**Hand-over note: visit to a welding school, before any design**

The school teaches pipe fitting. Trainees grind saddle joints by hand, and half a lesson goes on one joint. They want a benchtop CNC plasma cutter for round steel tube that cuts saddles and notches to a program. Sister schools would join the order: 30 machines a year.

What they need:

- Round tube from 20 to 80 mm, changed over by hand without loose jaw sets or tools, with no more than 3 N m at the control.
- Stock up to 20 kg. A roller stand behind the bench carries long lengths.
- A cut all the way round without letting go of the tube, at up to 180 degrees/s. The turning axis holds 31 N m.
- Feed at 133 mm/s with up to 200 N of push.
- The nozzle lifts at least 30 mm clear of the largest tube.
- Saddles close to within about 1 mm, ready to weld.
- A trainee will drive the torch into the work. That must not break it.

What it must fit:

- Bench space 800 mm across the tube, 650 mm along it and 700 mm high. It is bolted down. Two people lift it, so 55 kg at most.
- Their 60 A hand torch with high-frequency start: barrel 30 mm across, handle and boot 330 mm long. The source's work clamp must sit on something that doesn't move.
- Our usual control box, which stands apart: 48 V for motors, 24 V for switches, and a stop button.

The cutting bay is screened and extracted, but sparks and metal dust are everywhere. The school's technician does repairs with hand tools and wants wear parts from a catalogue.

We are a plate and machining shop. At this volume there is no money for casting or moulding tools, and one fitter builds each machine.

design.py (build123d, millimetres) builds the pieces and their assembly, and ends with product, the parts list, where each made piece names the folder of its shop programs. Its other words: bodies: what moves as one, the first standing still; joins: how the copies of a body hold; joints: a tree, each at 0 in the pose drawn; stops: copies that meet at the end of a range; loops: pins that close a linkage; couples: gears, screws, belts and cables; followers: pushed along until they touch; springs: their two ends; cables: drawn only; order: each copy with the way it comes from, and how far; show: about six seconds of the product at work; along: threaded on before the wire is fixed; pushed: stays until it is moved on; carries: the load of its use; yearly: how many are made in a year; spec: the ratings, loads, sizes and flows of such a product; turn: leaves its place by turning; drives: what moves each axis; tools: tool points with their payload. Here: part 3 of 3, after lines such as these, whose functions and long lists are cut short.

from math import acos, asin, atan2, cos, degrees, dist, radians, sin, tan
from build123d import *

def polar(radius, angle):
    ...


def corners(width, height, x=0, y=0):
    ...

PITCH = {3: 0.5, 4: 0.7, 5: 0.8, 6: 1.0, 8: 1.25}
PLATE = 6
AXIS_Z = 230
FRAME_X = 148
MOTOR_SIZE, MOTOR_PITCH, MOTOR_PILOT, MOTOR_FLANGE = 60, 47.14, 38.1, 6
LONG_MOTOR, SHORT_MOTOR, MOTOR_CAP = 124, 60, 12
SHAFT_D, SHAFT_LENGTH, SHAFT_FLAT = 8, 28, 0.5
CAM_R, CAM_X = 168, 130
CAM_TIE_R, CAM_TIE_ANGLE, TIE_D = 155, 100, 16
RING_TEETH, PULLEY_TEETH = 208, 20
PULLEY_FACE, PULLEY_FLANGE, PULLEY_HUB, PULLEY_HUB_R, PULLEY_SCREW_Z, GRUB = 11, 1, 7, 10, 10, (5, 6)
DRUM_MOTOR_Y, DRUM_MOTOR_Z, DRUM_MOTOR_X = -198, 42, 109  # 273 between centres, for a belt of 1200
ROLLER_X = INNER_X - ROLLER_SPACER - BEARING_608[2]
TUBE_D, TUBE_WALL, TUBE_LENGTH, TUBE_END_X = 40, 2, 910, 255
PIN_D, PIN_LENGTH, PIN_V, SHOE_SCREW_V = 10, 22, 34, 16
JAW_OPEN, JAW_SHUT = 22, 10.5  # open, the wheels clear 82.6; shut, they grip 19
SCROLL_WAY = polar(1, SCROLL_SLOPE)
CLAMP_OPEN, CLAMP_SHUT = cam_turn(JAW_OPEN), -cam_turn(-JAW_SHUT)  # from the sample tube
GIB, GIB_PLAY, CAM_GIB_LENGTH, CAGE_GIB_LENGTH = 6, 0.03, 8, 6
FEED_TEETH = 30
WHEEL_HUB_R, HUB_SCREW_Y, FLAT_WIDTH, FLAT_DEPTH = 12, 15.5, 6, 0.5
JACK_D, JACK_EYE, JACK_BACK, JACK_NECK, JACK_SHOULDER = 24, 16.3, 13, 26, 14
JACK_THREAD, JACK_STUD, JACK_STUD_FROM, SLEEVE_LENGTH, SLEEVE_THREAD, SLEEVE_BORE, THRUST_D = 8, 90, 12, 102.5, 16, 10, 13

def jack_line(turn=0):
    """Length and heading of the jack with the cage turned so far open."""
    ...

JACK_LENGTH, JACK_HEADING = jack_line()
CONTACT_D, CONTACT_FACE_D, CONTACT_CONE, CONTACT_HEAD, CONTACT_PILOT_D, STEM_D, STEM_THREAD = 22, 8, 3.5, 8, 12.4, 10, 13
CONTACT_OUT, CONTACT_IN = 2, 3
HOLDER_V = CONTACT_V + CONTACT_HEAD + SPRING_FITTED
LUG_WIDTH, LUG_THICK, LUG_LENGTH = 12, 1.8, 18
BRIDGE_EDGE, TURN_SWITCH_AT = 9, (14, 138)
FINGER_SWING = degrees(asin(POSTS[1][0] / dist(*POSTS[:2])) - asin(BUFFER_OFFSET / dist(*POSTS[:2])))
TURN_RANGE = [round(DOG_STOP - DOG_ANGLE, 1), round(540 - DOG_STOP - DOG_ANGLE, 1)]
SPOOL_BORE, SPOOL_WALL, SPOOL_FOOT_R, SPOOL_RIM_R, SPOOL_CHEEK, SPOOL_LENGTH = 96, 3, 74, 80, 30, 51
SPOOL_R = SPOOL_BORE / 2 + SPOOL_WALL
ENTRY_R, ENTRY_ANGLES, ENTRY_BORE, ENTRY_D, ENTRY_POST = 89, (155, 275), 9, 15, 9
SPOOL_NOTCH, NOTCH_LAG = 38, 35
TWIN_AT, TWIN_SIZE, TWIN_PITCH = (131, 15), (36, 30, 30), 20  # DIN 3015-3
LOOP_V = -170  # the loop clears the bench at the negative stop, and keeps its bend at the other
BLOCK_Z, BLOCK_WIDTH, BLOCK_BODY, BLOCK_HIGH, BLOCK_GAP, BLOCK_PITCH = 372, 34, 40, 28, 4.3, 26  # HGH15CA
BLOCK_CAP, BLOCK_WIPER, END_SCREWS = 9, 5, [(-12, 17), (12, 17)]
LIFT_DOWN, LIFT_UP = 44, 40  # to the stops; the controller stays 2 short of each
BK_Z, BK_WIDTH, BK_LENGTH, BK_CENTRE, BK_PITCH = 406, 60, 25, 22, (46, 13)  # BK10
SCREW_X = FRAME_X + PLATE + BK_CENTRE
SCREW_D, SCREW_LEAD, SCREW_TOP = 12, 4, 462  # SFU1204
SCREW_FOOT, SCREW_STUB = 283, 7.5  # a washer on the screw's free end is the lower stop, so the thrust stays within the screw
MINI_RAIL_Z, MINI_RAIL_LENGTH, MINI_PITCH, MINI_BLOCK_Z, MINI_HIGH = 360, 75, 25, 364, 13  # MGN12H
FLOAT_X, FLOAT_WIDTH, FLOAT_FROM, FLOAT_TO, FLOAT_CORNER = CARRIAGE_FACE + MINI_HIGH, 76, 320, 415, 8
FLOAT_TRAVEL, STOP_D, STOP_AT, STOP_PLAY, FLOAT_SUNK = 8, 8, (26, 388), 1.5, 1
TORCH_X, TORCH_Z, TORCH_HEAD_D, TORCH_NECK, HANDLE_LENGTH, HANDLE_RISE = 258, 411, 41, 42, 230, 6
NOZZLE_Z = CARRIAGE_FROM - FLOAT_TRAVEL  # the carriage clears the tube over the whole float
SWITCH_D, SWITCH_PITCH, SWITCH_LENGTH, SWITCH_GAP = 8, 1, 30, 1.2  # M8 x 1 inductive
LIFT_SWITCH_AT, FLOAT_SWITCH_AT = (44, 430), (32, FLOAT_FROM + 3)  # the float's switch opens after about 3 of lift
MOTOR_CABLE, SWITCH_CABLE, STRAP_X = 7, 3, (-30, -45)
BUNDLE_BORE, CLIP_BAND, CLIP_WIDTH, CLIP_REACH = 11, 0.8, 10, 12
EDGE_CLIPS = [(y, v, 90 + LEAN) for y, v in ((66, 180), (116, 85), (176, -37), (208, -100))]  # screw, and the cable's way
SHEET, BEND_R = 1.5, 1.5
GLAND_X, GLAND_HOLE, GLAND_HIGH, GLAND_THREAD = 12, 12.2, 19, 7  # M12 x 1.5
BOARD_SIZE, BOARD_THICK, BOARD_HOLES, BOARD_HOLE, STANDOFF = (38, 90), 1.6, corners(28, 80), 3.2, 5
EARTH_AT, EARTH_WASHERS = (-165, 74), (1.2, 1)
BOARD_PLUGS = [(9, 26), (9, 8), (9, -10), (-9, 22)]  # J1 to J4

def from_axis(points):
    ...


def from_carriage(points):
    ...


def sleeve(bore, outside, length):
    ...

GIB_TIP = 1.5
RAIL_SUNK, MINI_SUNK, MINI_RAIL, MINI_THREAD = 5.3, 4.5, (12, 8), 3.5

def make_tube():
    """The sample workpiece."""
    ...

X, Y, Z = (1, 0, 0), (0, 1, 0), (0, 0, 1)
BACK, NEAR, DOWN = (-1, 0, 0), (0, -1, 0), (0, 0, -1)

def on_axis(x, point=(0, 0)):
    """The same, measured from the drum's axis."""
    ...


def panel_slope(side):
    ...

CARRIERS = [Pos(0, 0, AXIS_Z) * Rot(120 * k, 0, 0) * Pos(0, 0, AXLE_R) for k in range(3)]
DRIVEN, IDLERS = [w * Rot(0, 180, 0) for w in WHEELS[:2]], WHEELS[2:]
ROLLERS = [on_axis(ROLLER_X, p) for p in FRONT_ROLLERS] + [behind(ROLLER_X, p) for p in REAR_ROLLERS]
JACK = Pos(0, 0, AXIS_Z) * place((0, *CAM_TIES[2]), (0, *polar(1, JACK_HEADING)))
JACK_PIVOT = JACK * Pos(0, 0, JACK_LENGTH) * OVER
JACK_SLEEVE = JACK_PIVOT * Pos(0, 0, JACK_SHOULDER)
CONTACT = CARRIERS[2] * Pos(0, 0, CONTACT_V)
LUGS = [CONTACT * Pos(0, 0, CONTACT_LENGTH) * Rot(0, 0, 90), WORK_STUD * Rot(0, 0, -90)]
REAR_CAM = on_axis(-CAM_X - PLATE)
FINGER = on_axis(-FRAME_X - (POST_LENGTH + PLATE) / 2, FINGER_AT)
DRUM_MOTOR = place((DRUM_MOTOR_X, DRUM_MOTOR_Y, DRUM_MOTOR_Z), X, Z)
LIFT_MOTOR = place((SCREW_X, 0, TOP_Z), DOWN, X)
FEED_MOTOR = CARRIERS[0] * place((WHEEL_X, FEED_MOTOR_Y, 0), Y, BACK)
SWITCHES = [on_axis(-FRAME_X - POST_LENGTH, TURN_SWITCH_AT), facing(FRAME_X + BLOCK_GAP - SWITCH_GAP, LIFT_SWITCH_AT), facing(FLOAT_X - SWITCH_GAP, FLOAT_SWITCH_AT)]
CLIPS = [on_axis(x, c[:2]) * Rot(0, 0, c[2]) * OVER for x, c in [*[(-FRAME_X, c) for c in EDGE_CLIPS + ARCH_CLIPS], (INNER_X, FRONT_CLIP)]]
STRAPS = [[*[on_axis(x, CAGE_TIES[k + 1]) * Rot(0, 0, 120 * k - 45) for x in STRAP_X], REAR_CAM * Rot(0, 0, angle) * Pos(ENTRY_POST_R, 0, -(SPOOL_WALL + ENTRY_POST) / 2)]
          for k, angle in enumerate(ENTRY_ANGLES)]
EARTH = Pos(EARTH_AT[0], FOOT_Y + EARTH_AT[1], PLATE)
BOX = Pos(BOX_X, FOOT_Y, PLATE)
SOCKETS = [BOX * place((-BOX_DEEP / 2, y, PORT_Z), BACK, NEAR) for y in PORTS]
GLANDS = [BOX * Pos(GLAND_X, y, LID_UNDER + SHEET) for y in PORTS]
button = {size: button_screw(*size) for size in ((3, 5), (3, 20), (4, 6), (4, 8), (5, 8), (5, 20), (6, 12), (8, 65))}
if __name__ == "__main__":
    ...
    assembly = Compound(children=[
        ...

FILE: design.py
        EARTH * sleeve(5.3, 10, EARTH_WASHERS[0]),  # Earth tooth washer-1
        EARTH * Pos(0, 0, EARTH_WASHERS[0]) * sleeve(5.3, 10, EARTH_WASHERS[1]),  # Earth washer-1
        EARTH * Pos(0, 0, sum(EARTH_WASHERS)) * button[5, 8],  # Earth screw-1
        on_axis(TUBE_END_X - TUBE_LENGTH) * make_tube(),  # Tube-1
    ])

# ---------------------------------------------------------------- the product


def copies(name, *numbers):
    return [f"{name}-{n}" for n in numbers]


def every(name, count):
    return copies(name, *range(1, count + 1))


def spot(location, *offset):
    return [round(v, 3) for v in (location * Pos(*offset or (0, 0, 0))).position]


def way(location, direction=Z):
    return [round(v, 6) for v in (location * Pos(*direction)).position - location.position]


def male(size, start, end, pitch=None):
    return {"male": True, "d": size, "pitch": pitch or PITCH[size], "from": start, "to": end}


def female(size, start, end, pitch=None):
    return {**male(size, start, end, pitch), "male": False}


def made(name, material, finish):
    return name, {"folder": name.lower().replace(" ", "_"), "material": material, "finish": finish}


def bought(name, finish, material="steel", **more):
    return {"bought": name, "finish": finish, "material": material, **more}


def step(names, direction, travel):
    return {"put": [names] if isinstance(names, str) else names, "from": list(direction), "travel": travel}


STEEL, ALUMINIUM, TURNING_STEEL = "mild steel S235", "aluminium 6061-T6", "free-cutting steel 11SMnPb30"
ALLOY_STEEL = "alloy steel 42CrMo4"
GREY, BLUE, BLACK, MOTOR_GREY = "#4b4b4b paint", "#5553a8 paint", "blackened steel", "#444444 paint"
LONG_STEPPER = "stepper motor NEMA 24, 60 x 124, 1.8 deg, 3 N m, 4.2 A"
SHORT_STEPPER = "stepper motor NEMA 24, 60 x 60, 1.8 deg, 2.2 N m, 4 A, with planetary gearbox 5 to 1, 10 N m"
GUIDE, MINI_GUIDE = "linear guide HGR15 x 210 with block HGH15CA", "linear guide MGN12 x 75 with block MGN12H"
BALL_SCREW, BK10 = "ball screw SFU1204 x 187 with nut, one end for BK10, one M8", "fixed bearing unit BK10"
IDLER, DRIVER = "polyurethane wheel 100 x 24, 88 Shore A, for 608 bearings", "polyurethane drive wheel 100 x 24, 88 Shore A, 8 mm set-screw hub"
HAND_TORCH = "hand plasma torch 60 A, high-frequency start, extended nozzle"

PIECES = dict([
    *[made(n, STEEL, GREY) for n in ("Near foot", "Far foot", "Front plate", "Rear plate", "Side panel", "Top plate", "Motor bracket", "Front cage disc", "Rear cage disc")],
    *[made(n, STEEL, GREY) for n in ("Drive plate", "Belt plate", "Carrier plate", "Jack plate", "Carrier end", "Gusset", "Feed motor plate", "Packer", "Float plate", "Torch shelf")],
    *[made(n, STEEL, BLUE) for n in ("Cam disc", "Rear cam disc", "Carriage plate")],
    *[made(n, STEEL, BLACK) for n in ("Nut plate", "Stop finger", "Stop bridge", "Jack sleeve", "Jack wheel")],
    *[made(n, ALUMINIUM, "#4b4b4b anodised") for n in ("Riser", "Nut block", "Clamp body", "Clamp cap")],
    *[made(n, TURNING_STEEL, BLACK) for n in ("Guide roller", "Roller spacer", "Stop post", "Dog sleeve")],
    *[made(n, TURNING_STEEL, "zinc steel") for n in ("Wheel spacer", "Bearing spacer")],
    *[made(n, "brass C360", "brass") for n in ("Guide shoe", "Jack eye", "Jack pivot", "Work contact")],
    *[made(n, "steel C45", BLACK) for n in ("Drive axle", "Feed shaft")],
    *[made(n, "steel DC01", GREY) for n in ("Box tray", "Box lid")],
    made("Cam tie", ALUMINIUM, BLUE),
    made("Cage tie", ALUMINIUM, GREY),
    made("Jack cam tie", ALLOY_STEEL, BLUE),
    made("Jack cage tie", ALLOY_STEEL, GREY),
    made("Pulley ring", ALUMINIUM, "#5553a8 anodised"),
    made("Centre bush", "cast iron", BLACK),
    made("Cable spool", "PA12", "white plastic"),
    made("Contact guide", "phenolic laminate", "black plastic"),
    made("Contact spring", "stainless steel 304", "steel"),
    made("Torch sleeve", "phenolic laminate", "#707070 plastic"),
    made("Sensor board", "FR4", "green plastic"),
])
for name, point in (("Stop bridge", TURN_SWITCH_AT), ("Front plate", *from_axis([LIFT_SWITCH_AT])), ("Carriage plate", *from_carriage([FLOAT_SWITCH_AT]))):
    PIECES[name]["threads"] = [female(SWITCH_D, [*point, 0], [*point, PLATE], SWITCH_PITCH)]
PIECES["Jack eye"]["threads"] = [female(JACK_THREAD, [0, 0, JACK_NECK], [0, 0, JACK_EYE / 2])]
# Screws, set screws and plain nuts go in with medium thread locker, pressed bearings with retaining compound.
SCREWS = {
    "Roller bolt": "ISO4762 M8x30", "Roller nut": "ISO4032 M8", "Short roller bolt": "ISO4762 M8x25", "Stop nut": "ISO4035 M8",
    "Jack lock nut": "ISO4035 M8", "Keep screw": "ISO4026 M4x6", "Cam tie screw": "ISO10642 M6x16", "Cage tie screw": "ISO10642 M6x16",
    "Post washer": "ISO7089 M6", "Post screw": "ISO4762 M6x20", "Dog screw": "ISO4762 M6x20", "Spool screw": "ISO7380 M4x8", "Twin clamp screw": "ISO4762 M6x35",
    "Pulley washer": "ISO7089 M8", "Shoe screw": "ISO10642 M5x12", "Set screw": "ISO4026 M5x6", "Motor screw": "ISO4762 M5x12", "Contact guide screw": "ISO4762 M4x16",
    "Tension screw": "ISO4762 M5x20", "Tension nut": "ISO4032 M5", "Rail screw": "ISO4762 M4x14", "Bearing block screw": "ISO4762 M6x40",
    "Flange screw": "ISO4762 M4x16", "Carriage screw": "ISO10642 M4x30", "Nut block screw": "ISO10642 M5x16", "Striker screw": "ISO10642 M4x10",
    "Float rail screw": "ISO4762 M3x8", "Float screw": "ISO10642 M3x8", "Clamp screw": "ISO7380 M5x20", "Clip screw": "ISO7380 M4x6",
    "Lid screw": "ISO7380 M4x6", "Board screw": "ISO7380 M3x5", "Switch nut": "ISO4035 M8x1", "Wiper screw": "ISO7380 M3x20",
}
PIECES |= {name: {"bought": standard, "finish": BLACK} for name, standard in SCREWS.items()}
PIECES |= {f"{name} bearing {ring}": {"bought": "BEARING 608 2RS"} for name in ("Roller", "Wheel", "Axle") for ring in ("inner", "outer")}
for motor, name, grams, cap_finish in (("Drum motor", LONG_STEPPER, 1750, MOTOR_GREY), ("Lift motor", LONG_STEPPER, 1750, MOTOR_GREY), ("Feed motor", SHORT_STEPPER, 1030, "#8c8c8c paint")):
    PIECES[motor] = bought(name, "#333333 paint" if name == SHORT_STEPPER else MOTOR_GREY, grams=grams)
    PIECES[motor + " cap"] = bought(name, cap_finish, "aluminium", grams=70)
    PIECES[motor + " shaft"] = bought(name, "steel", grams=12 if name == SHORT_STEPPER else 19)
PIECES |= {
    "Axle bolt": {"bought": "ISO7380 M8x65"},
    "Axle nut": {"bought": "ISO7040 M8"},
    "Cam pin": {"bought": "ISO2338 10x22"},
    "Stop pin": {"bought": "ISO2338 8x24"},
    "Jack stud": {"bought": "ROD M8x90"},
    "Lug screw": {"bought": "ISO7380 M6x12"},
    "Work stud": {"bought": "ISO4762 M6x30"},
    "Work washer": {"bought": "ISO7089 M6"},
    "Work nut": {"bought": "ISO4032 M6"},
    "Work lug": bought("crimp ring lug 10 mm2, M6", "tin", "copper", grams=5),
    **{name: bought("wide washer ISO 7093 8.4 x 24 x 2", BLACK, grams=6) for name in ("Roller washer", "Stop washer")},
    **{name: bought(f"set screw with a brass tip, M6 x {length}", BLACK, grams=1, threads=[male(GIB, [0, 0, 0], [0, 0, GIB_TIP - length])])
       for name, length in (("Cam gib", CAM_GIB_LENGTH), ("Cage gib", CAGE_GIB_LENGTH))},
    "Earth screw": {"bought": "ISO7380 M5x8"},
    "Earth washer": {"bought": "ISO7089 M5"},
    "Earth tooth washer": bought("serrated lock washer DIN 6798 A 5.3", "zinc steel", grams=0.3),
    "Screw lock nut": bought("bearing lock nut RN10, M10 x 1, with its locking screw", BLACK, grams=11, threads=[female(10, [0, 0, 0], [0, 0, 8], 1)]),
    "Collar": bought("clamp collar 16 x 30 x 11, with its screw", BLACK, grams=40),
    "Stop buffer": bought("polyurethane washer 10 x 25 x 6, 90 Shore A", "black rubber", "TPU", grams=3),
    "Pot magnet": bought("deep pot magnet 16 h6 x 20, shielded, 180 N, to 150 C", "#e6e6e0 paint", grams=30),
    "Striker": bought("steel counter disc for magnets, 16 x 3, countersunk for M4", "zinc steel", grams=4),
    "Idler tyre": bought(IDLER, "#5c5ab8 rubber", "TPU", grams=95),
    "Idler core": bought(IDLER, "#d8d8d8 plastic", "PA6-GF30", grams=45),
    "Drive tyre": bought(DRIVER, "#5c5ab8 rubber", "TPU", grams=95),
    "Drive core": bought(DRIVER, "aluminium", "aluminium", grams=110, threads=[female(GRUB[0], [0, WHEEL_HUB_R, HUB_SCREW_Y], [0, SHAFT_D / 2, HUB_SCREW_Y])]),
    "Coupling": bought("Oldham coupling 25 x 30, clamp hubs, bored through, 8 to 8, 3 N m", "aluminium", "aluminium", grams=32),
    "Feed coupling": bought("Oldham coupling 26 x 25, steel clamp hubs, bronze disc, bored through, 8 to 8, 10 N m", BLACK, grams=75),
    **{name: bought(f"timing pulley HTD 5M, {teeth} teeth, 8 bore", "#555555 paint", "aluminium", grams=grams,
                    threads=[female(GRUB[0], [0, PULLEY_HUB_R, PULLEY_SCREW_Z], [0, SHAFT_D / 2, PULLEY_SCREW_Z])])
       for name, teeth, grams in (("Motor pulley", PULLEY_TEETH, 30), ("Feed pulley", FEED_TEETH, 60))},
    "Feed belt": bought("timing belt HTD 400-5M-9", "black rubber", "rubber", grams=14),
    "Belt": bought("timing belt HTD 1200-5M-9", "#34335e rubber", "rubber", grams=42),
    "Rail": bought(GUIDE, "steel", grams=300),
    "Rail block": bought(GUIDE, "steel", grams=160, threads=[
        *[female(4, [x, BLOCK_HIGH, z], [x, BLOCK_HIGH - 5, z]) for x, z in corners(BLOCK_PITCH, BLOCK_PITCH)],
        *[female(3, [x, y, s * BLOCK_BODY / 2], [x, y, s * (BLOCK_BODY / 2 - 8)]) for x, y in END_SCREWS for s in (1, -1)]]),
    "End cap": bought("end cap of a block HGH15CA", "#0c7a1c plastic", "acetal (POM)", grams=7),
    "Wiper": bought("end seal of a block HGH15CA", "#e01414 plastic", "acetal (POM)", grams=2),
    "Float rail": bought(MINI_GUIDE, "steel", grams=48),
    "Float block": bought(MINI_GUIDE, "steel", grams=54, threads=[female(3, [x, MINI_HIGH, z], [x, MINI_HIGH - MINI_THREAD, z]) for x, z in corners(20, 20)]),
    "Bearing block": bought(BK10, "#1c1c1c paint", grams=340),
    "Bearing sleeve": bought(BK10, "steel", grams=40),
    "Ball screw": bought(BALL_SCREW, "steel", grams=135, threads=[
        male(10, [0, 0, BK_LENGTH], [0, 0, BK_LENGTH + 14], 1), male(8, [0, 0, SCREW_FOOT - BK_Z], [0, 0, SCREW_FOOT - SCREW_STUB - BK_Z])]),
    "Ball nut": bought(BALL_SCREW, "steel", grams=110),

    "Torch": bought(HAND_TORCH, "#9c2020 plastic", "PA6-GF30", grams=400),
    "Torch trigger": bought(HAND_TORCH, "#c8b414 plastic", "PA6-GF30", grams=8),
    "Torch boot": bought(HAND_TORCH, "#1e1e1e plastic", "PA6-GF30", grams=70),
    "Torch cup": bought(HAND_TORCH, "#707070 plastic", "ceramic", grams=20),
    "Torch nozzle": bought(HAND_TORCH, "copper", "copper", grams=10),
    "Proximity switch": bought("inductive proximity switch M8 x 1 x 30, 24 V NPN, 2 mm", "#555555 paint", "brass", grams=12, threads=[male(8, [0, 0, 0], [0, 0, -SWITCH_LENGTH], SWITCH_PITCH)]),
    **{name: bought(f"P-clip {bore} mm", "black plastic", "PA6", grams=1) for name, bore in (("Bundle clip", BUNDLE_BORE), ("Cable clip", MOTOR_CABLE))},
    "Twin clamp": bought("twin clamp DIN 3015-3 for two 7 mm cables, with cover plate", "black plastic", "PA6", grams=45),
    "Cable tie": bought("cable tie 4 x 100", "black plastic", "PA6", grams=0.4, flexible=True),
    **{name: bought(f"panel socket GX16, keyed, {poles} poles, 125 V 5 A", "chrome", "zinc", grams=12, threads=[male(16, [0, 0, 0], [0, 0, -9], 1)])
       for name, poles in (("Motor socket", 4), ("Switch socket", 5))},
    "Socket nut": bought("nut M16 x 1 for GX16", "chrome", "brass", grams=3, threads=[female(16, [0, 0, 0], [0, 0, 3], 1)]),
    "Gland": bought("cable gland M12 x 1.5, clamps 3.5 to 7", "black plastic", "PA6", grams=4, threads=[male(12, [0, 0, 0], [0, 0, -GLAND_THREAD], 1.5)]),
    "Gland nut": bought("lock nut M12 x 1.5 for a cable gland", "chrome", "brass", grams=2, threads=[female(12, [0, 0, 0], [0, 0, 3], 1.5)]),
    "Standoff": bought("hexagon standoff M3 x 5, male and female", "brass", "brass", grams=1, threads=[male(3, [0, 0, 0], [0, 0, -6]), female(3, [0, 0, STANDOFF], [0, 0, 0.8])]),
    "Tube": bought("steel tube 40 x 2 x 910", "#a4a8bc paint", grams=1700),
}

SIDES = [["Drive plate-1", "Belt plate-1"], copies("Carrier plate", 1, 2), ["Jack plate-1", "Carrier plate-3"]]
CARRIER_OF_IDLER = [2, 2, 3, 3]
AXLES = ["Feed shaft-1", "Drive axle-1"]
ALL_CAM_TIES, ALL_CAGE_TIES = [*every("Cam tie", 2), "Jack cam tie-1"], ["Jack cage tie-1", *every("Cage tie", 2)]
STRAPPED = ["Cage tie-1", "Cage tie-1", "Cable spool-1", "Cage tie-2", "Cage tie-2", "Cable spool-1"]
TORCH_PARTS = ["Torch-1", "Torch trigger-1", "Torch boot-1", "Torch cup-1", "Torch nozzle-1"]
CENTRE = [0, 0, AXIS_Z]


def pair(n):
    return 2 * n - 1, 2 * n


def motor_parts(name):
    return [f"{name}-1", f"{name} cap-1", f"{name} shaft-1"]


def guide_parts(n):
    return [f"Rail block-{n}", *copies("End cap", *pair(n)), *copies("Wiper", *pair(n)), *copies("Wiper screw", *pair(2 * n - 1), *pair(2 * n))]


BODIES = {
    "frame": [],
    "drum": ["Cam disc-1", "Rear cam disc-1", "Pulley ring-1", *ALL_CAM_TIES, *every("Cam tie screw", 6), *every("Cam gib", 6), "Dog sleeve-1", "Dog screw-1",
             "Cable spool-1", *every("Spool screw", 3), *copies("Cable tie", 3, 6)],
    "cage": ["Front cage disc-1", "Rear cage disc-1", *every("Centre bush", 2), *ALL_CAGE_TIES, *every("Cage tie screw", 6), *every("Cage gib", 12),
             *copies("Cable tie", 1, 2, 4, 5), *every("Collar", 2)],
    "jack eye": ["Jack eye-1", "Jack stud-1", "Jack lock nut-1"],
    "jack": ["Jack sleeve-1", "Jack wheel-1", "Keep screw-1"],
    "jack pivot": ["Jack pivot-1"],
    **{f"carrier {n}": [*SIDES[n - 1], *[c for name in ("Carrier end", "Guide shoe", "Shoe screw", "Cam pin") for c in copies(name, *pair(n))]] for n in (1, 2, 3)},
    **{f"drive wheel {n}": [AXLES[n - 1], *[f"{name}-{n}" for name in ("Drive tyre", "Drive core", "Pulley washer", "Feed pulley")], *copies("Set screw", n, n + 2),
                            *copies("Axle bearing inner", *pair(n))] for n in (1, 2)},
    **{f"idler {n}": [f"Idler tyre-{n}", f"Idler core-{n}", *copies("Wheel bearing outer", *pair(n))] for n in range(1, 5)},
    "contact": ["Work contact-1", "Work lug-1", "Lug screw-1"],
    "tube": ["Tube-1"],
    **{f"roller {n}": [f"Roller bearing outer-{n}", *copies("Guide roller", n - 3)[:n > 3]] for n in range(1, 7)},
    "finger": ["Stop finger-1"],
    "drum rotor": ["Drum motor shaft-1", "Motor pulley-1", "Set screw-5"],
    "lift rotor": ["Lift motor shaft-1", "Coupling-1", "Ball screw-1", "Bearing sleeve-1", "Screw lock nut-1", "Stop washer-1", "Stop nut-1"],
    "carriage": [*guide_parts(1), *guide_parts(2), *every("Riser", 2), "Carriage plate-1", *every("Carriage screw", 8), "Nut block-1", "Ball nut-1", *every("Flange screw", 6),
                 *every("Nut block screw", 2), "Float rail-1", *every("Float rail screw", 3), "Stop pin-1", "Proximity switch-3", "Switch nut-3"],
    "head": ["Float block-1", "Float plate-1", *every("Float screw", 4), "Torch shelf-1", "Clamp body-1", "Clamp cap-1", "Torch sleeve-1", *TORCH_PARTS,
             *[c for name in ("Clamp screw", "Pot magnet", "Striker", "Striker screw") for c in every(name, 2)]],
}
BODIES["drive wheel 1"] += ["Feed coupling-1", "Feed motor shaft-1"]
BODIES["carrier 1"] += ["Gusset-1", "Feed motor plate-1", "Feed motor-1", "Feed motor cap-1", *copies("Motor screw", 5, 6, 7, 8), *every("Axle bearing outer", 4), "Feed belt-1"]
BODIES["carrier 3"] += ["Contact guide-1", *every("Contact guide screw", 2), "Contact spring-1"]
for n, carrier in enumerate(CARRIER_OF_IDLER, 1):
    BODIES[f"carrier {carrier}"] += [*copies("Wheel bearing inner", *pair(n)), *copies("Wheel spacer", *pair(n)), f"Bearing spacer-{n}", f"Axle bolt-{n}", f"Axle nut-{n}"]

# All welds are MIG fillets.
WELDS = [
    *[(plate, other) for plate in ("Front plate-1", "Rear plate-1") for other in ("Near foot-1", "Far foot-1", "Side panel-1", "Side panel-2", "Top plate-1")],
    ("Motor bracket-1", "Near foot-1"), ("Gusset-1", "Drive plate-1"), ("Gusset-1", "Feed motor plate-1"), ("Torch shelf-1", "Float plate-1"), ("Jack wheel-1", "Jack sleeve-1"),
    *[(side, end) for n in (1, 2, 3) for side in SIDES[n - 1] for end in copies("Carrier end", *pair(n))],
]
PRESSED = [
    ("Centre bush-1", "Front cage disc-1"), ("Centre bush-2", "Rear cage disc-1"), ("Stop pin-1", "Carriage plate-1"),
    *[(magnet, "Torch shelf-1") for magnet in every("Pot magnet", 2)],
    *[(f"Cam pin-{n}", f"Carrier end-{n}") for n in range(1, 7)],
    *[(f"Roller bearing outer-{n + 3}", f"Guide roller-{n}") for n in (1, 2, 3)],
    *[(bearing, f"Idler core-{n}") for n in range(1, 5) for bearing in copies("Wheel bearing outer", *pair(n))],
    *zip(every("Axle bearing outer", 4), 2 * SIDES[0]),
]
CLAMPED = [
    ("Feed coupling-1", "Feed shaft-1"), ("Feed coupling-1", "Feed motor shaft-1"), ("Coupling-1", "Ball screw-1"), ("Coupling-1", "Lift motor shaft-1"),
    ("Clamp cap-1", "Torch sleeve-1"), ("Clamp body-1", "Torch sleeve-1"), ("Torch sleeve-1", "Torch-1"), ("Collar-1", "Jack cage tie-1"), ("Collar-2", "Jack cage tie-1"),
]
LOCKED = [  # by thread locker, with their tips just clear of what they guide
    ("Keep screw-1", "Jack sleeve-1"),
    *zip(every("Cam gib", 6), 3 * ["Cam disc-1"] + 3 * ["Rear cam disc-1"]),
    *zip(every("Cage gib", 12), 6 * ["Front cage disc-1"] + 6 * ["Rear cage disc-1"]),
]
JOINS = {"weld": WELDS, "press": PRESSED, "clamp": CLAMPED, "glue": LOCKED,
         "tie": list(zip(every("Cable tie", 6), STRAPPED)), "magnet": list(zip(every("Striker", 2), every("Pot magnet", 2)))}


def hinge(name, on, location):
    return {"name": name, "type": "hinge", "on": on, "moves": name, "at": spot(location), "axis": way(location)}


TUBE_OUT = {"feed": 800}  # the motor feeds as far as 580; from there the remnant is drawn out by hand
JACK_ENDS = [jack_line(turn) for turn in (CLAMP_OPEN, -CLAMP_SHUT)]
JACK_RANGE = [round((length - JACK_LENGTH) / PITCH[JACK_THREAD] * 360) for length, _ in JACK_ENDS]
JOINTS = [
    {"name": "turn", "type": "hinge", "on": "frame", "moves": "drum", "at": CENTRE, "axis": X, "range": TURN_RANGE},  # the controller keeps within -100 to 270
    {**hinge("finger", "frame", FINGER), "range": [-round(FINGER_SWING, 1), round(FINGER_SWING, 1)]},
    {"name": "clamp", "type": "hinge", "on": "drum", "moves": "cage", "at": CENTRE, "axis": BACK, "range": [-CLAMP_SHUT, CLAMP_OPEN], "after": TUBE_OUT},
    {"name": "jack eye", "type": "hinge", "on": "drum", "moves": "jack eye", "at": spot(JACK), "axis": X, "range": [round(heading - JACK_HEADING, 2) for _, heading in JACK_ENDS], "after": TUBE_OUT},
    {"name": "jack", "type": "screw", "on": "jack eye", "moves": "jack", "at": spot(JACK_SLEEVE), "axis": way(JACK), "pitch": PITCH[JACK_THREAD],
     "range": JACK_RANGE, "after": TUBE_OUT},
    hinge("jack pivot", "jack", JACK_PIVOT),
    *[{"name": f"jaw {n}", "type": "slide", "on": "cage", "moves": f"carrier {n}", "at": spot(c), "axis": way(c), "range": [-JAW_SHUT, JAW_OPEN], "after": TUBE_OUT}
      for n, c in enumerate(CARRIERS, 1)],
    {"name": "feed", "type": "slide", "on": "cage", "moves": "tube", "at": CENTRE, "axis": X, "range": [-170, TUBE_OUT["feed"]], "comes_out": True},
    *[hinge(f"drive wheel {n}", "carrier 1", w) for n, w in enumerate(DRIVEN, 1)],
    *[hinge(f"idler {n}", f"carrier {carrier}", w) for n, (carrier, w) in enumerate(zip(CARRIER_OF_IDLER, IDLERS), 1)],
    {"name": "contact", "type": "slide", "on": "carrier 3", "moves": "contact", "at": spot(CONTACT), "axis": way(CONTACT), "range": [-CONTACT_OUT, CONTACT_IN]},
    *[hinge(f"roller {n}", "frame", r) for n, r in enumerate(ROLLERS, 1)],
    hinge("drum rotor", "frame", DRUM_MOTOR),
    # A touch-off gives up 5 below the top of the programmed tube, while the carriage is still 3 clear of it.
    {"name": "lift", "type": "slide", "on": "frame", "moves": "carriage", "at": [SCREW_X, 0, BLOCK_Z], "axis": Z, "range": [-LIFT_DOWN, LIFT_UP], "after": {"feed": -120}},
    hinge("lift rotor", "frame", LIFT_MOTOR),
    {"name": "float", "type": "slide", "on": "carriage", "moves": "head", "at": [FLOAT_X, 0, MINI_BLOCK_Z], "axis": Z, "range": [0, FLOAT_TRAVEL], "holds_by": "load"},
]
COUPLES = [
    {"follows": "drum rotor", "drive": "turn", "between": ["Motor pulley-1", "Pulley ring-1"], "belt": "Belt-1"},
    {"follows": "lift rotor", "drive": "lift", "ratio": 360 / SCREW_LEAD, "between": ["Ball screw-1", "Ball nut-1"], "unit": True},
    {"follows": "drive wheel 1", "drive": "feed", "between": ["Drive tyre-1", "Tube-1"], "friction": True},
    {"follows": "drive wheel 2", "drive": "drive wheel 1", "between": ["Feed pulley-2", "Feed pulley-1"], "belt": "Feed belt-1"},
    *[{"follows": f"idler {n}", "drive": "feed", "between": [f"Idler tyre-{n}", "Tube-1"], "friction": True} for n in range(1, 5)],
    *[{"follows": f"roller {n}", "drive": "turn", "between": [f"Roller bearing outer-{n}", "Cam disc-1"], "friction": True} for n in (1, 2, 3)],
    *[{"follows": f"roller {n + 3}", "drive": "turn", "between": [f"Guide roller-{n}", "Rear cam disc-1"], "friction": True} for n in (1, 2, 3)],
]


def bearing(name, n):
    return [f"{name} bearing inner-{n}", f"{name} bearing outer-{n}"]


def against(direction):
    return [-v for v in direction]


def idler_steps(n):
    out = way(IDLERS[n - 1])
    return {"group": f"wheel {n}", "steps": [
        {"put": [f"Idler core-{n}", f"Idler tyre-{n}"]},
        step(bearing("Wheel", 2 * n), against(out), 15), step(f"Bearing spacer-{n}", out, 25), step(bearing("Wheel", 2 * n - 1), out, 15)]}


def feed_steps(side, out):
    steps = [step(bearing("Axle", k), side if k % 2 else Y, 15) for k in (1, 2, 3, 4)]
    for n in (1, 2):
        steps += [step([f"Drive core-{n}", f"Drive tyre-{n}"], out, 110), step(AXLES[n - 1], side, 135), step(f"Set screw-{n}", out, 50)]
    return steps + [
        step(every("Pulley washer", 2), Y, 25),
        {"group": "feed belt", "steps": [{"put": every("Feed pulley", 2)}, {"put": ["Feed belt-1"], "in_place": "wound"}]},  # the pulleys go on inside their belt
        step("@feed belt", Y, 30), step(copies("Set screw", 3, 4), out, 20),
        step("Feed coupling-1", side, 55), step(motor_parts("Feed motor"), side, 45), step(copies("Motor screw", 5, 6, 7, 8), side, 70)]


def contact_steps(side, out):
    return [
        {"group": "contact", "steps": [{"put": ["Work contact-1"]}, step("Contact spring-1", out, 40), step("Contact guide-1", out, 25), step("Work lug-1", out, 10), step("Lug screw-1", out, 15)]},
        step("@contact", against(out), 40), step(every("Contact guide screw", 2), side, 20)]


def carrier_steps(n):
    frame, (front, rear) = CARRIERS[n - 1], pair(n)
    side, out = way(frame, NEAR), way(frame)
    steps = [{"put": [SIDES[n - 1][1]]}, step(copies("Carrier end", front, rear), side, 20), step(SIDES[n - 1][0], side, 20)]
    if n == 1:
        steps += [step("Gusset-1", side, 20), step("Feed motor plate-1", side, 20)]
    for end, direction in ((front, X), (rear, BACK)):
        steps += [step(f"{name}-{end}", direction, 25) for name in ("Cam pin", "Guide shoe", "Shoe screw")]
    for k in [k for k, c in enumerate(CARRIER_OF_IDLER, 1) if c == n]:
        steps += [step(f"@wheel {k}", out, 110), step(copies("Wheel spacer", *pair(k)), against(out), 35), step(f"Axle bolt-{k}", side, 70), step(f"Axle nut-{k}", against(side), 20)]
    return {"group": f"jaw {n}", "steps": steps + {1: feed_steps(side, out), 2: [], 3: contact_steps(side, out)}[n]}


def roller_steps(n):
    inward, top = (-1 if n < 4 else 1), n in (1, 4)
    to_middle, away = [inward * ROLLER_X, 0, 0], [0, 250 if n in (1, 3, 4, 6) else -250, 0]
    first = [{"put": [f"Guide roller-{n - 3}"]}, step(bearing("Roller", n), BACK, 15)] if n > 3 else [{"put": bearing("Roller", n)}]
    bolt, *nuts = [f"Roller {name}-{n - 1}" for name in ("bolt", "washer", "nut")] if n > 1 else ["Short roller bolt-1", "Nut plate-1"]
    return [
        {"group": f"support {n}", "steps": [*first, step(f"Roller spacer-{n}", [-inward, 0, 0], 10)]},
        {"put": [f"@support {n}"], "path": [[0, 0, 8], to_middle, away] if top else [to_middle, away]},
        {"put": [bolt], "path": [to_middle, away]},
        *[step(name, [-inward, 0, 0], 15) for name in nuts]]


def block_steps(n):
    steps = [{"put": [f"Rail block-{n}"]}]
    for end, direction in zip(pair(n), (Z, DOWN)):
        steps += [step(f"End cap-{end}", direction, 10), step(f"Wiper-{end}", direction, 10), step(copies("Wiper screw", *pair(end)), direction, 20)]
    return [{"group": f"block {n}", "steps": steps}, {"put": [f"@block {n}"], "path": [[0, 0, -135], [80, 0, 0]]}]


def under_arch(first, last):
    """A way in between the feet."""
    return [[first, 0, 0], [0, -DRUM_MOTOR_Y, 0], [last, 0, 0]]


ORDER = [
    {"put": ["Near foot-1", "Far foot-1"]},
    step(["Front plate-1", "Rear plate-1"], Z, 30),
    step("Motor bracket-1", Z, 30),
    *[step(f"Side panel-{n}", panel_slope(side), 30) for n, side in ((1, -1), (2, 1))],
    step("Top plate-1", Z, 30),
    {"group": "drum drive", "steps": [{"put": motor_parts("Drum motor")}, step("Motor pulley-1", X, 25), step("Set screw-5", Z, 12)]},
    {"put": ["@drum drive"], "path": under_arch(-35, -340)},
    {"put": every("Tension screw", 4), "path": under_arch(-145, -220)},
    {"put": every("Tension nut", 4), "path": under_arch(12, 120)},
    *[s for n in (2, 3, 5, 6) for s in roller_steps(n)],
    step("Work stud-1", X, 35),
    *[idler_steps(n) for n in range(1, 5)],
    *[carrier_steps(n) for n in (1, 2, 3)],
    {"group": "front cage", "steps": [{"put": ["Front cage disc-1"]}, step("Centre bush-1", X, 15)]},
    {"group": "jack nut", "steps": [{"put": ["Jack sleeve-1"]}, step("Jack wheel-1", way(JACK_SLEEVE), 55)]},
    {"group": "jack", "steps": [
        {"put": ["Jack eye-1"]}, step("Jack stud-1", way(JACK), 20), step("Jack lock nut-1", way(JACK), 80), step("@jack nut", way(JACK), 45),
        step("Jack pivot-1", way(JACK), 25), step("Keep screw-1", way(JACK_SLEEVE, Y), 12)]},
    {"group": "drum", "steps": [
        {"put": ["Rear cage disc-1"]}, step("Centre bush-2", BACK, 15), step(ALL_CAGE_TIES, X, 20), step(copies("Cage tie screw", 4, 5, 6), BACK, 25),
        step(every("Cage gib", 12)[6:], BACK, 10), *[step(f"@jaw {n}", X, 20) for n in (1, 2, 3)], step("Rear cam disc-1", BACK, 20),
        step(ALL_CAM_TIES, X, 20), step(copies("Cam tie screw", 4, 5, 6), BACK, 20),
        step("Collar-2", X, 155), step("@jack", X, 155), step("Collar-1", X, 120),
        step("@front cage", X, 25), step(copies("Cage tie screw", 1, 2, 3), X, 25), step(every("Cage gib", 6), X, 10), step("Pulley ring-1", X, 30), step("Cam disc-1", X, 20),
        step(copies("Cam tie screw", 1, 2, 3), X, 20), step(copies("Cam gib", 1, 2, 3), X, 10), step(copies("Cam gib", 4, 5, 6), BACK, 10)]},
    {"put": ["@drum"], "path": [[0, 0, 46.5], [0, -380, 140]]},  # lowered onto the four fixed rollers
    {"put": ["Belt-1"], "in_place": "wound"},  # it goes in slack round the drum, and is then laid on ring and pulley and tensioned
    *[s for n in (1, 4) for s in roller_steps(n)],
    step("Cable spool-1", BACK, 25), step(every("Spool screw", 3), BACK, 60), step("Dog sleeve-1", BACK, 15), step("Dog screw-1", BACK, 25),
    step(every("Stop post", 3), BACK, 10), step(every("Stop buffer", 2), BACK, 10), step("Stop finger-1", BACK, 10), step("Stop bridge-1", BACK, 10),
    step(every("Post washer", 3), BACK, 10), step(every("Post screw", 3), BACK, 25),
    step(every("Rail", 2), X, 30), step(every("Rail screw", 6), X, 25), *[s for n in (1, 2) for s in block_steps(n)],
    step("Packer-1", X, 20),
    {"group": "screw", "steps": [
        {"put": ["Ball screw-1", "Ball nut-1"]}, step("Nut block-1", DOWN, 90), step(every("Flange screw", 6), Z, 25), step("Stop washer-1", DOWN, 10), step("Stop nut-1", DOWN, 10),
        step(["Bearing block-1", "Bearing sleeve-1"], Z, 65), step("Screw lock nut-1", Z, 35), step("Coupling-1", Z, 20)]},
    step("@screw", X, 60), step(every("Bearing block screw", 4), X, 45),
    step(motor_parts("Lift motor"), Z, 35), step(every("Motor screw", 4), Z, 130),
    step(every("Riser", 2), X, 20),
    {"group": "carriage", "steps": [
        {"put": ["Carriage plate-1"]}, step("Stop pin-1", X, 15), step("Proximity switch-3", BACK, 25), step("Switch nut-3", X, 15),
        step("Float rail-1", X, 15), step(every("Float rail screw", 3), X, 15), step("Float block-1", Z, 75)]},
    step("@carriage", X, 30), step(every("Carriage screw", 8), X, 35), step(every("Nut block screw", 2), X, 25),
    {"group": "float", "steps": [{"put": ["Float plate-1"]}, step("Torch shelf-1", X, 20), step(every("Pot magnet", 2), DOWN, 15)]},
    step("@float", X, 20), step(every("Float screw", 4), X, 15),
    {"group": "seat", "steps": [{"put": ["Clamp body-1"]}, step(every("Striker", 2), DOWN, 10), step(every("Striker screw", 2), DOWN, 15)]},
    {"put": ["@seat"], "path": [[0, 0, 3], [40, 0, 0]]},
    {"group": "torch", "steps": [{"put": TORCH_PARTS}, step("Torch sleeve-1", DOWN, 105)]},
    step("@torch", X, 40), step("Clamp cap-1", X, 30), step(every("Clamp screw", 2), X, 25),
    step(copies("Proximity switch", 1, 2), BACK, 20), step(copies("Switch nut", 1, 2), BACK, 30),
    step(every("Bundle clip", 4) + every("Cable clip", 3), BACK, 15), step(every("Clip screw", len(CLIPS)), BACK, 50),
    step("Twin clamp-1", BACK, 15), step("Twin clamp screw-1", BACK, 40), *[step(name, BACK, 30) for name in ("Work lug-2", "Work washer-1", "Work nut-1")],
    {"put": every("Cable tie", 6), "in_place": "tied"},
    step("Box tray-1", Z, 20), step(every("Standoff", 4), Z, 50), step("Sensor board-1", Z, 50), step(every("Board screw", 4), Z, 50),
    step([*every("Motor socket", 3), "Switch socket-1"], BACK, 15), {"put": every("Socket nut", 4), "path": [[10, 0, 0], [0, 0, 30]]},
    {"group": "lid", "steps": [{"put": ["Box lid-1"]}, step(every("Gland", 4), Z, 15), step(every("Gland nut", 4), DOWN, 15)]},
    step("@lid", Z, 50), step(every("Lid screw", 2), Z, 15),
    *[step(f"Earth {name}-1", Z, 12) for name in ("tooth washer", "washer", "screw")],
    step("Tube-1", BACK, 420),
]

# Supplies, from the control box that stands apart with the mains fuse. Its latching stop button cuts the 48 V rail and the torch relay.
#   48 V 7.3 A: three microstepping drivers, 4.2 A a phase at most.
#   24 V 0.5 A: the three proximity switches, through the fuse on the sensor board.
# Motor socket-1  turn driver   Drum motor   4 x 0.75 shielded
# Motor socket-2  feed driver   Feed motor   4 x 0.75 shielded, flexing grade, over the spool and through the twin clamp
# Motor socket-3  lift driver   Lift motor   4 x 0.75 shielded
# Switch socket-1  24 V, 0 V and three inputs, to J4 of the sensor board
#   J1  turn home, Proximity switch-1;  J2  lift home, Proximity switch-2;  J3  touch-off, Proximity switch-3;  3 x 0.14 each, through one gland with a three-hole seal
# The control box's earth wire goes under Earth screw-1, on a masked spot
# Cutting current, 60 A: tube, Work contact-1, 10 mm2 welding cable over the spool, Work stud-1 on a masked spot, which also earths the tube.
# The plasma source's work clamp grips that stud, and the torch's own lead hangs from above to its boot; both are left off


def run(diameter, *stretches):
    return {"d": diameter, "finish": "#3c3c3c rubber", "through": [point for stretch in stretches for point in stretch]}


def on(body, *points):
    return [[body, list(p), list(d)] for p, d in points]


def in_clip(n, lane=(0, 0), sense=1):
    bore = BUNDLE_BORE if n <= len(EDGE_CLIPS) else MOTOR_CABLE
    return on("frame", (spot(CLIPS[n - 1], 0, CLIP_REACH + lane[0], bore / 2 + CLIP_BAND + lane[1]), way(CLIPS[n - 1], (sense, 0, 0))))


def into_box(port, lane=(0, 0), plug=None):
    """Inside the box the sheath is stripped."""
    end = (spot(BOX, *BOARD_PLUGS[plug - 1], SHEET + STANDOFF + BOARD_THICK), DOWN) if plug else (spot(SOCKETS[port - 1], 0, 0, -9), BACK)
    return on("frame", *[(spot(GLANDS[port - 1], *lane, z), DOWN) for z in (GLAND_HIGH, -GLAND_THREAD)], end)


def down_the_edge(lane, first=1):
    return [p for n in range(first, len(EDGE_CLIPS) + 1) for p in in_clip(n, lane, -1)]


def over_the_top(lane):
    """Under the top plate, out through the rear plate's upper window and down its far edge."""
    a, b = lane
    top = on("frame", ((40, 52 + a, 477 + b), BACK), ((-70, 46 + a, 475 + b), BACK), ((-145, 28 + a, 438 + b), BACK), ((-171 - b, 52, 438 + a), Y))
    return top + down_the_edge(lane)


WINDING_R = SPOOL_R + MOTOR_CABLE / 2 + 0.2
WINDING_Z = [-SPOOL_CHEEK - SPOOL_WALL - MOTOR_CABLE * (k + 0.55) for k in (0, 1)]


def on_spool(radius, angle, z, inward=0, back=0):
    there = REAR_CAM * Rot(0, 0, angle)
    return spot(there, radius, 0, z), way(there, (-inward, -1, -back))


def to_the_spool(k):
    """Along a cage tie, in a bow that leaves slack for the clamp's range, through the spool's bush and notch, and over its barrel."""
    angle = ENTRY_ANGLES[k]
    *ties, post = [(spot(s, (TIE_D + MOTOR_CABLE) / 2, 0, 0), BACK) for s in STRAPS[k]]
    bow = on_spool(ENTRY_R, angle + 24, 54, 1.4, 0.4)
    bush = (spot(REAR_CAM, *polar(ENTRY_R, angle), PLATE + 4), BACK)
    entry = [on_spool(83, angle - 13, 6 - SPOOL_CHEEK, 0.55, 0.2), on_spool(69, angle - NOTCH_LAG, -SPOOL_CHEEK - 2, 0.45, 0.45)]
    wound = [on_spool(WINDING_R, a, WINDING_Z[k]) for a in range(angle - 70, 40, -40)]
    return on("cage", *ties, bow) + on("drum", bush, post, *entry, *wound) + on("frame", on_spool(WINDING_R, 0, WINDING_Z[k]))


def hanging_loop(k):
    """From the spool down, and up through the twin clamp."""
    x, y = WINDING_Z[k] - CAM_X - PLATE, TWIN_AT[0] + TWIN_PITCH * (k - 0.5)
    bend, low = (y - WINDING_R) / 2, AXIS_Z + LOOP_V
    held = [((-FRAME_X - TWIN_SIZE[2] / 2, y, AXIS_Z + TWIN_AT[1] + s * TWIN_SIZE[1] / 2), Z) for s in (-1, 1)]
    return on("frame", ((x, WINDING_R, low + bend), DOWN), ((x, y - bend, low), Y), ((x, y, low + bend), Z), *held)


def switch_tail(body, n):
    return on(body, (spot(SWITCHES[n - 1], 0, 0, -SWITCH_LENGTH), BACK))


def lead(body, motor, length):
    return on(body, (spot(motor, 0, MOTOR_SIZE / 2 + 1.5, MOTOR_CAP / 2 - length), way(motor, Y)))


LANES = [(0, -2), (0, 4), (3.05, 2.55), (-3.05, 2.55)]  # in the bundle: the lift motor's cable and the three switches'
CABLES = [
    run(MOTOR_CABLE, lead("carrier 1", FEED_MOTOR, SHORT_MOTOR), on("carrier 1", ((41, -135, 352), BACK), ((19, -133, 330), DOWN), ((14, -116, 266), (-0.2, 0.1, -1)), ((-4, -117, 236), (-1, -0.3, -0.45))),
        to_the_spool(0), hanging_loop(0), on("frame", ((-168, 158, 300), Y), ((-170, 200, 262), (0, 0.35, -1)), ((-177, 236, 130), (0, 0.15, -1))), into_box(2)),
    run(MOTOR_CABLE, on("contact", (spot(LUGS[0], LUG_LENGTH, 0, MOTOR_CABLE / 2), way(LUGS[0], X))), on("carrier 3", (spot(CARRIERS[2], 6, 46, 8), way(CARRIERS[2], (0.1, 0.75, 0.65)))),
        to_the_spool(1), hanging_loop(1), on("frame", ((-167, 163, 283), Y), ((-168, 185, 258), DOWN), ((-166, 188, 195), DOWN), (spot(LUGS[1], LUG_LENGTH, 0, MOTOR_CABLE / 2), DOWN))),
    run(MOTOR_CABLE, lead("frame", DRUM_MOTOR * Rot(0, 0, 180), LONG_MOTOR),
        on("frame", ((-32, -144, 32), BACK), ((-100, -125, 14), (-1, 0.5, 0)), ((-145, -85, 40), (-0.5, 0.6, 0.6))), in_clip(5), in_clip(6, sense=-1),
        on("frame", ((-155, 150, 82), (-0.2, 1, 0.2)), ((-174, 195, 93), (-0.3, 1, 0))), into_box(1)),
    run(MOTOR_CABLE, lead("frame", LIFT_MOTOR, LONG_MOTOR),
        on("frame", ((155, -53, 608), BACK), ((134, -30, 598), (0, 1, -0.6)), ((134, 10, 550), DOWN), ((102, 16, 490), (-0.5, 0.2, -0.8)), ((78, 30, 470), (-1, 0.6, -0.1))),
        over_the_top(LANES[0]), on("frame", ((-163, 246, 100), (-0.5, 0.7, -0.5))), into_box(3)),
    run(SWITCH_CABLE, switch_tail("frame", 1), on("frame", ((-197, 28, 368), Y), ((-172, 100, 358), (0.4, 0.7, -0.5))), down_the_edge(LANES[1], 2),
        on("frame", ((-170, 258, 104), (-0.3, 1, -0.3))), into_box(4, (-1.8, -0.5), 1)),
    run(SWITCH_CABLE, switch_tail("frame", 2), on("frame", ((108, 30, 434), NEAR), ((128, 14, 462), (0.4, 0.2, 1))), in_clip(7, (-1.7, 0), -1),
        on("frame", ((118, 62, 476), BACK)), over_the_top(LANES[2]), on("frame", ((-166, 261, 107), (-0.3, 1, -0.3))), into_box(4, (0.5, 1.8), 2)),
    run(SWITCH_CABLE, switch_tail("carriage", 3), on("carriage", ((172, 44, 324), Y), ((172, 78, 326), Y)),
        on("frame", ((172, 118, 352), Z), ((160, 104, 402), (-0.7, -0.3, 0.6)), ((136, 82, 430), (0, -0.3, 1)), ((135, 62, 472), NEAR)), in_clip(7, (1.7, 0)),
        on("frame", ((120, 24, 478), BACK)), over_the_top(LANES[3]), on("frame", ((-166, 257, 104), (-0.3, 1, -0.3))), into_box(4, (1.3, -1.3), 3)),
    run(SWITCH_CABLE, on("frame", (spot(BOX, *BOARD_PLUGS[3], SHEET + STANDOFF + BOARD_THICK), Z), (spot(SOCKETS[3], 0, 0, -9), BACK))),
]

product = {
    "name": "CNC plasma pipe cutter",
    "yearly": 30,
    "pieces": PIECES,
    "bodies": BODIES,
    "joins": [[*p, kind] for kind, pairs in JOINS.items() for p in pairs],
    "joints": JOINTS,
    "couples": COUPLES,
    "followers": [
        {"joint": "contact", "between": ["Work contact-1", "Tube-1"], "toward": -1},
        {"joint": "finger", "between": ["Stop finger-1", "Dog screw-1"], "pushed": True},
    ],
    "springs": [{"copy": "Contact spring-1", "from": ["contact", spot(CONTACT, 0, 0, CONTACT_HEAD)], "to": ["carrier 3", spot(CARRIERS[2], 0, 0, HOLDER_V)]}],
    "loops": [
        *[{"between": ["drum", f"carrier {n}"], "type": "slot", "at": spot(c, CAM_X + PLATE / 2, 0, PIN_V), "axis": X, "along": way(c, (0, *SCROLL_WAY))} for n, c in enumerate(CARRIERS, 1)],
        {"between": ["jack pivot", "cage"], "at": spot(JACK_PIVOT), "axis": X},
    ],
    "stops": [
        *[{"joint": "turn", "at": turn, "between": ["Stop finger-1", buffer]} for turn, buffer in zip(TURN_RANGE, every("Stop buffer", 2))],
        *[{"joint": "finger", "at": s * round(FINGER_SWING, 1), "between": ["Stop finger-1", buffer]} for s, buffer in zip((1, -1), every("Stop buffer", 2))],
        {"joint": "contact", "at": -CONTACT_OUT, "between": ["Work lug-1", "Contact guide-1"]},
        {"joint": "contact", "at": CONTACT_IN, "between": ["Work contact-1", "Contact guide-1"]},
        {"joint": "lift", "at": -LIFT_DOWN, "between": ["Ball nut-1", "Stop washer-1"]},
        {"joint": "lift", "at": LIFT_UP, "between": ["Flange screw-1", "Bearing block-1"]},
        {"joint": "float", "at": 0, "between": ["Float plate-1", "Stop pin-1"]},
        {"joint": "float", "at": FLOAT_TRAVEL, "between": ["Float plate-1", "Stop pin-1"]},
        *[{"joint": "clamp", "at": turn, "between": ["Guide shoe-1", "Front cage disc-1"]} for turn in (-CLAMP_SHUT, CLAMP_OPEN)],
        {"joint": "jack", "at": JACK_RANGE[0], "between": ["Jack sleeve-1", "Jack lock nut-1"]},
    ],
    "drives": [
        {"joint": "turn", "by": ["Drum motor-1", "Drum motor shaft-1"], "rated": 20, "peak": 31, "speed": 180, "brake": False},
        {"joint": "feed", "by": ["Feed motor-1", "Feed motor shaft-1"], "rated": 140, "peak": 200, "speed": 133, "brake": False},  # 0.31 a full step
        {"joint": "lift", "by": ["Lift motor-1", "Lift motor shaft-1"], "rated": 1400, "peak": 3000, "speed": 50, "brake": False},
    ],
    "tools": [{"on": "Torch nozzle-1", "at": [TORCH_X, 0, NOZZLE_Z], "payload_kg": 1}, {"on": "Tube-1", "at": CENTRE, "payload_kg": 20}],
    "cables": CABLES,
    "order": ORDER,
    "show": [
        {"move": {"feed": 110, "turn": -95, "lift": 25}, "seconds": 1},
        {"move": {"lift": -20}, "seconds": 0.9},
        {"move": {"lift": -23, "float": 3}, "seconds": 0.3},  # touch-off
        {"move": {"lift": -18, "float": 0}, "seconds": 0.3},  # 2 above the tube
        *[{"move": {"turn": -95 + 90 * k, "feed": 110 + 18 * (k % 2)}, "seconds": 0.8, "steady": True} for k in (1, 2, 3, 4)],  # a saddle cut
        {"move": {"lift": 25}, "seconds": 1},
        {"move": {"turn": 0, "feed": 0, "lift": 0}, "seconds": 1.7},
    ],
    "carries": [{"on": ["Tube-1"], "newtons": 200}],
    "spec": {
        "grams": 43700,  # an estimate: 42 kg, and the sample tube
        "volts": 48,
        "loads": [{"joint": "jack", "newton_metres": 3}, {"joint": "feed", "newtons": 200}, {"joint": "turn", "newton_metres": 31}],
    },
}
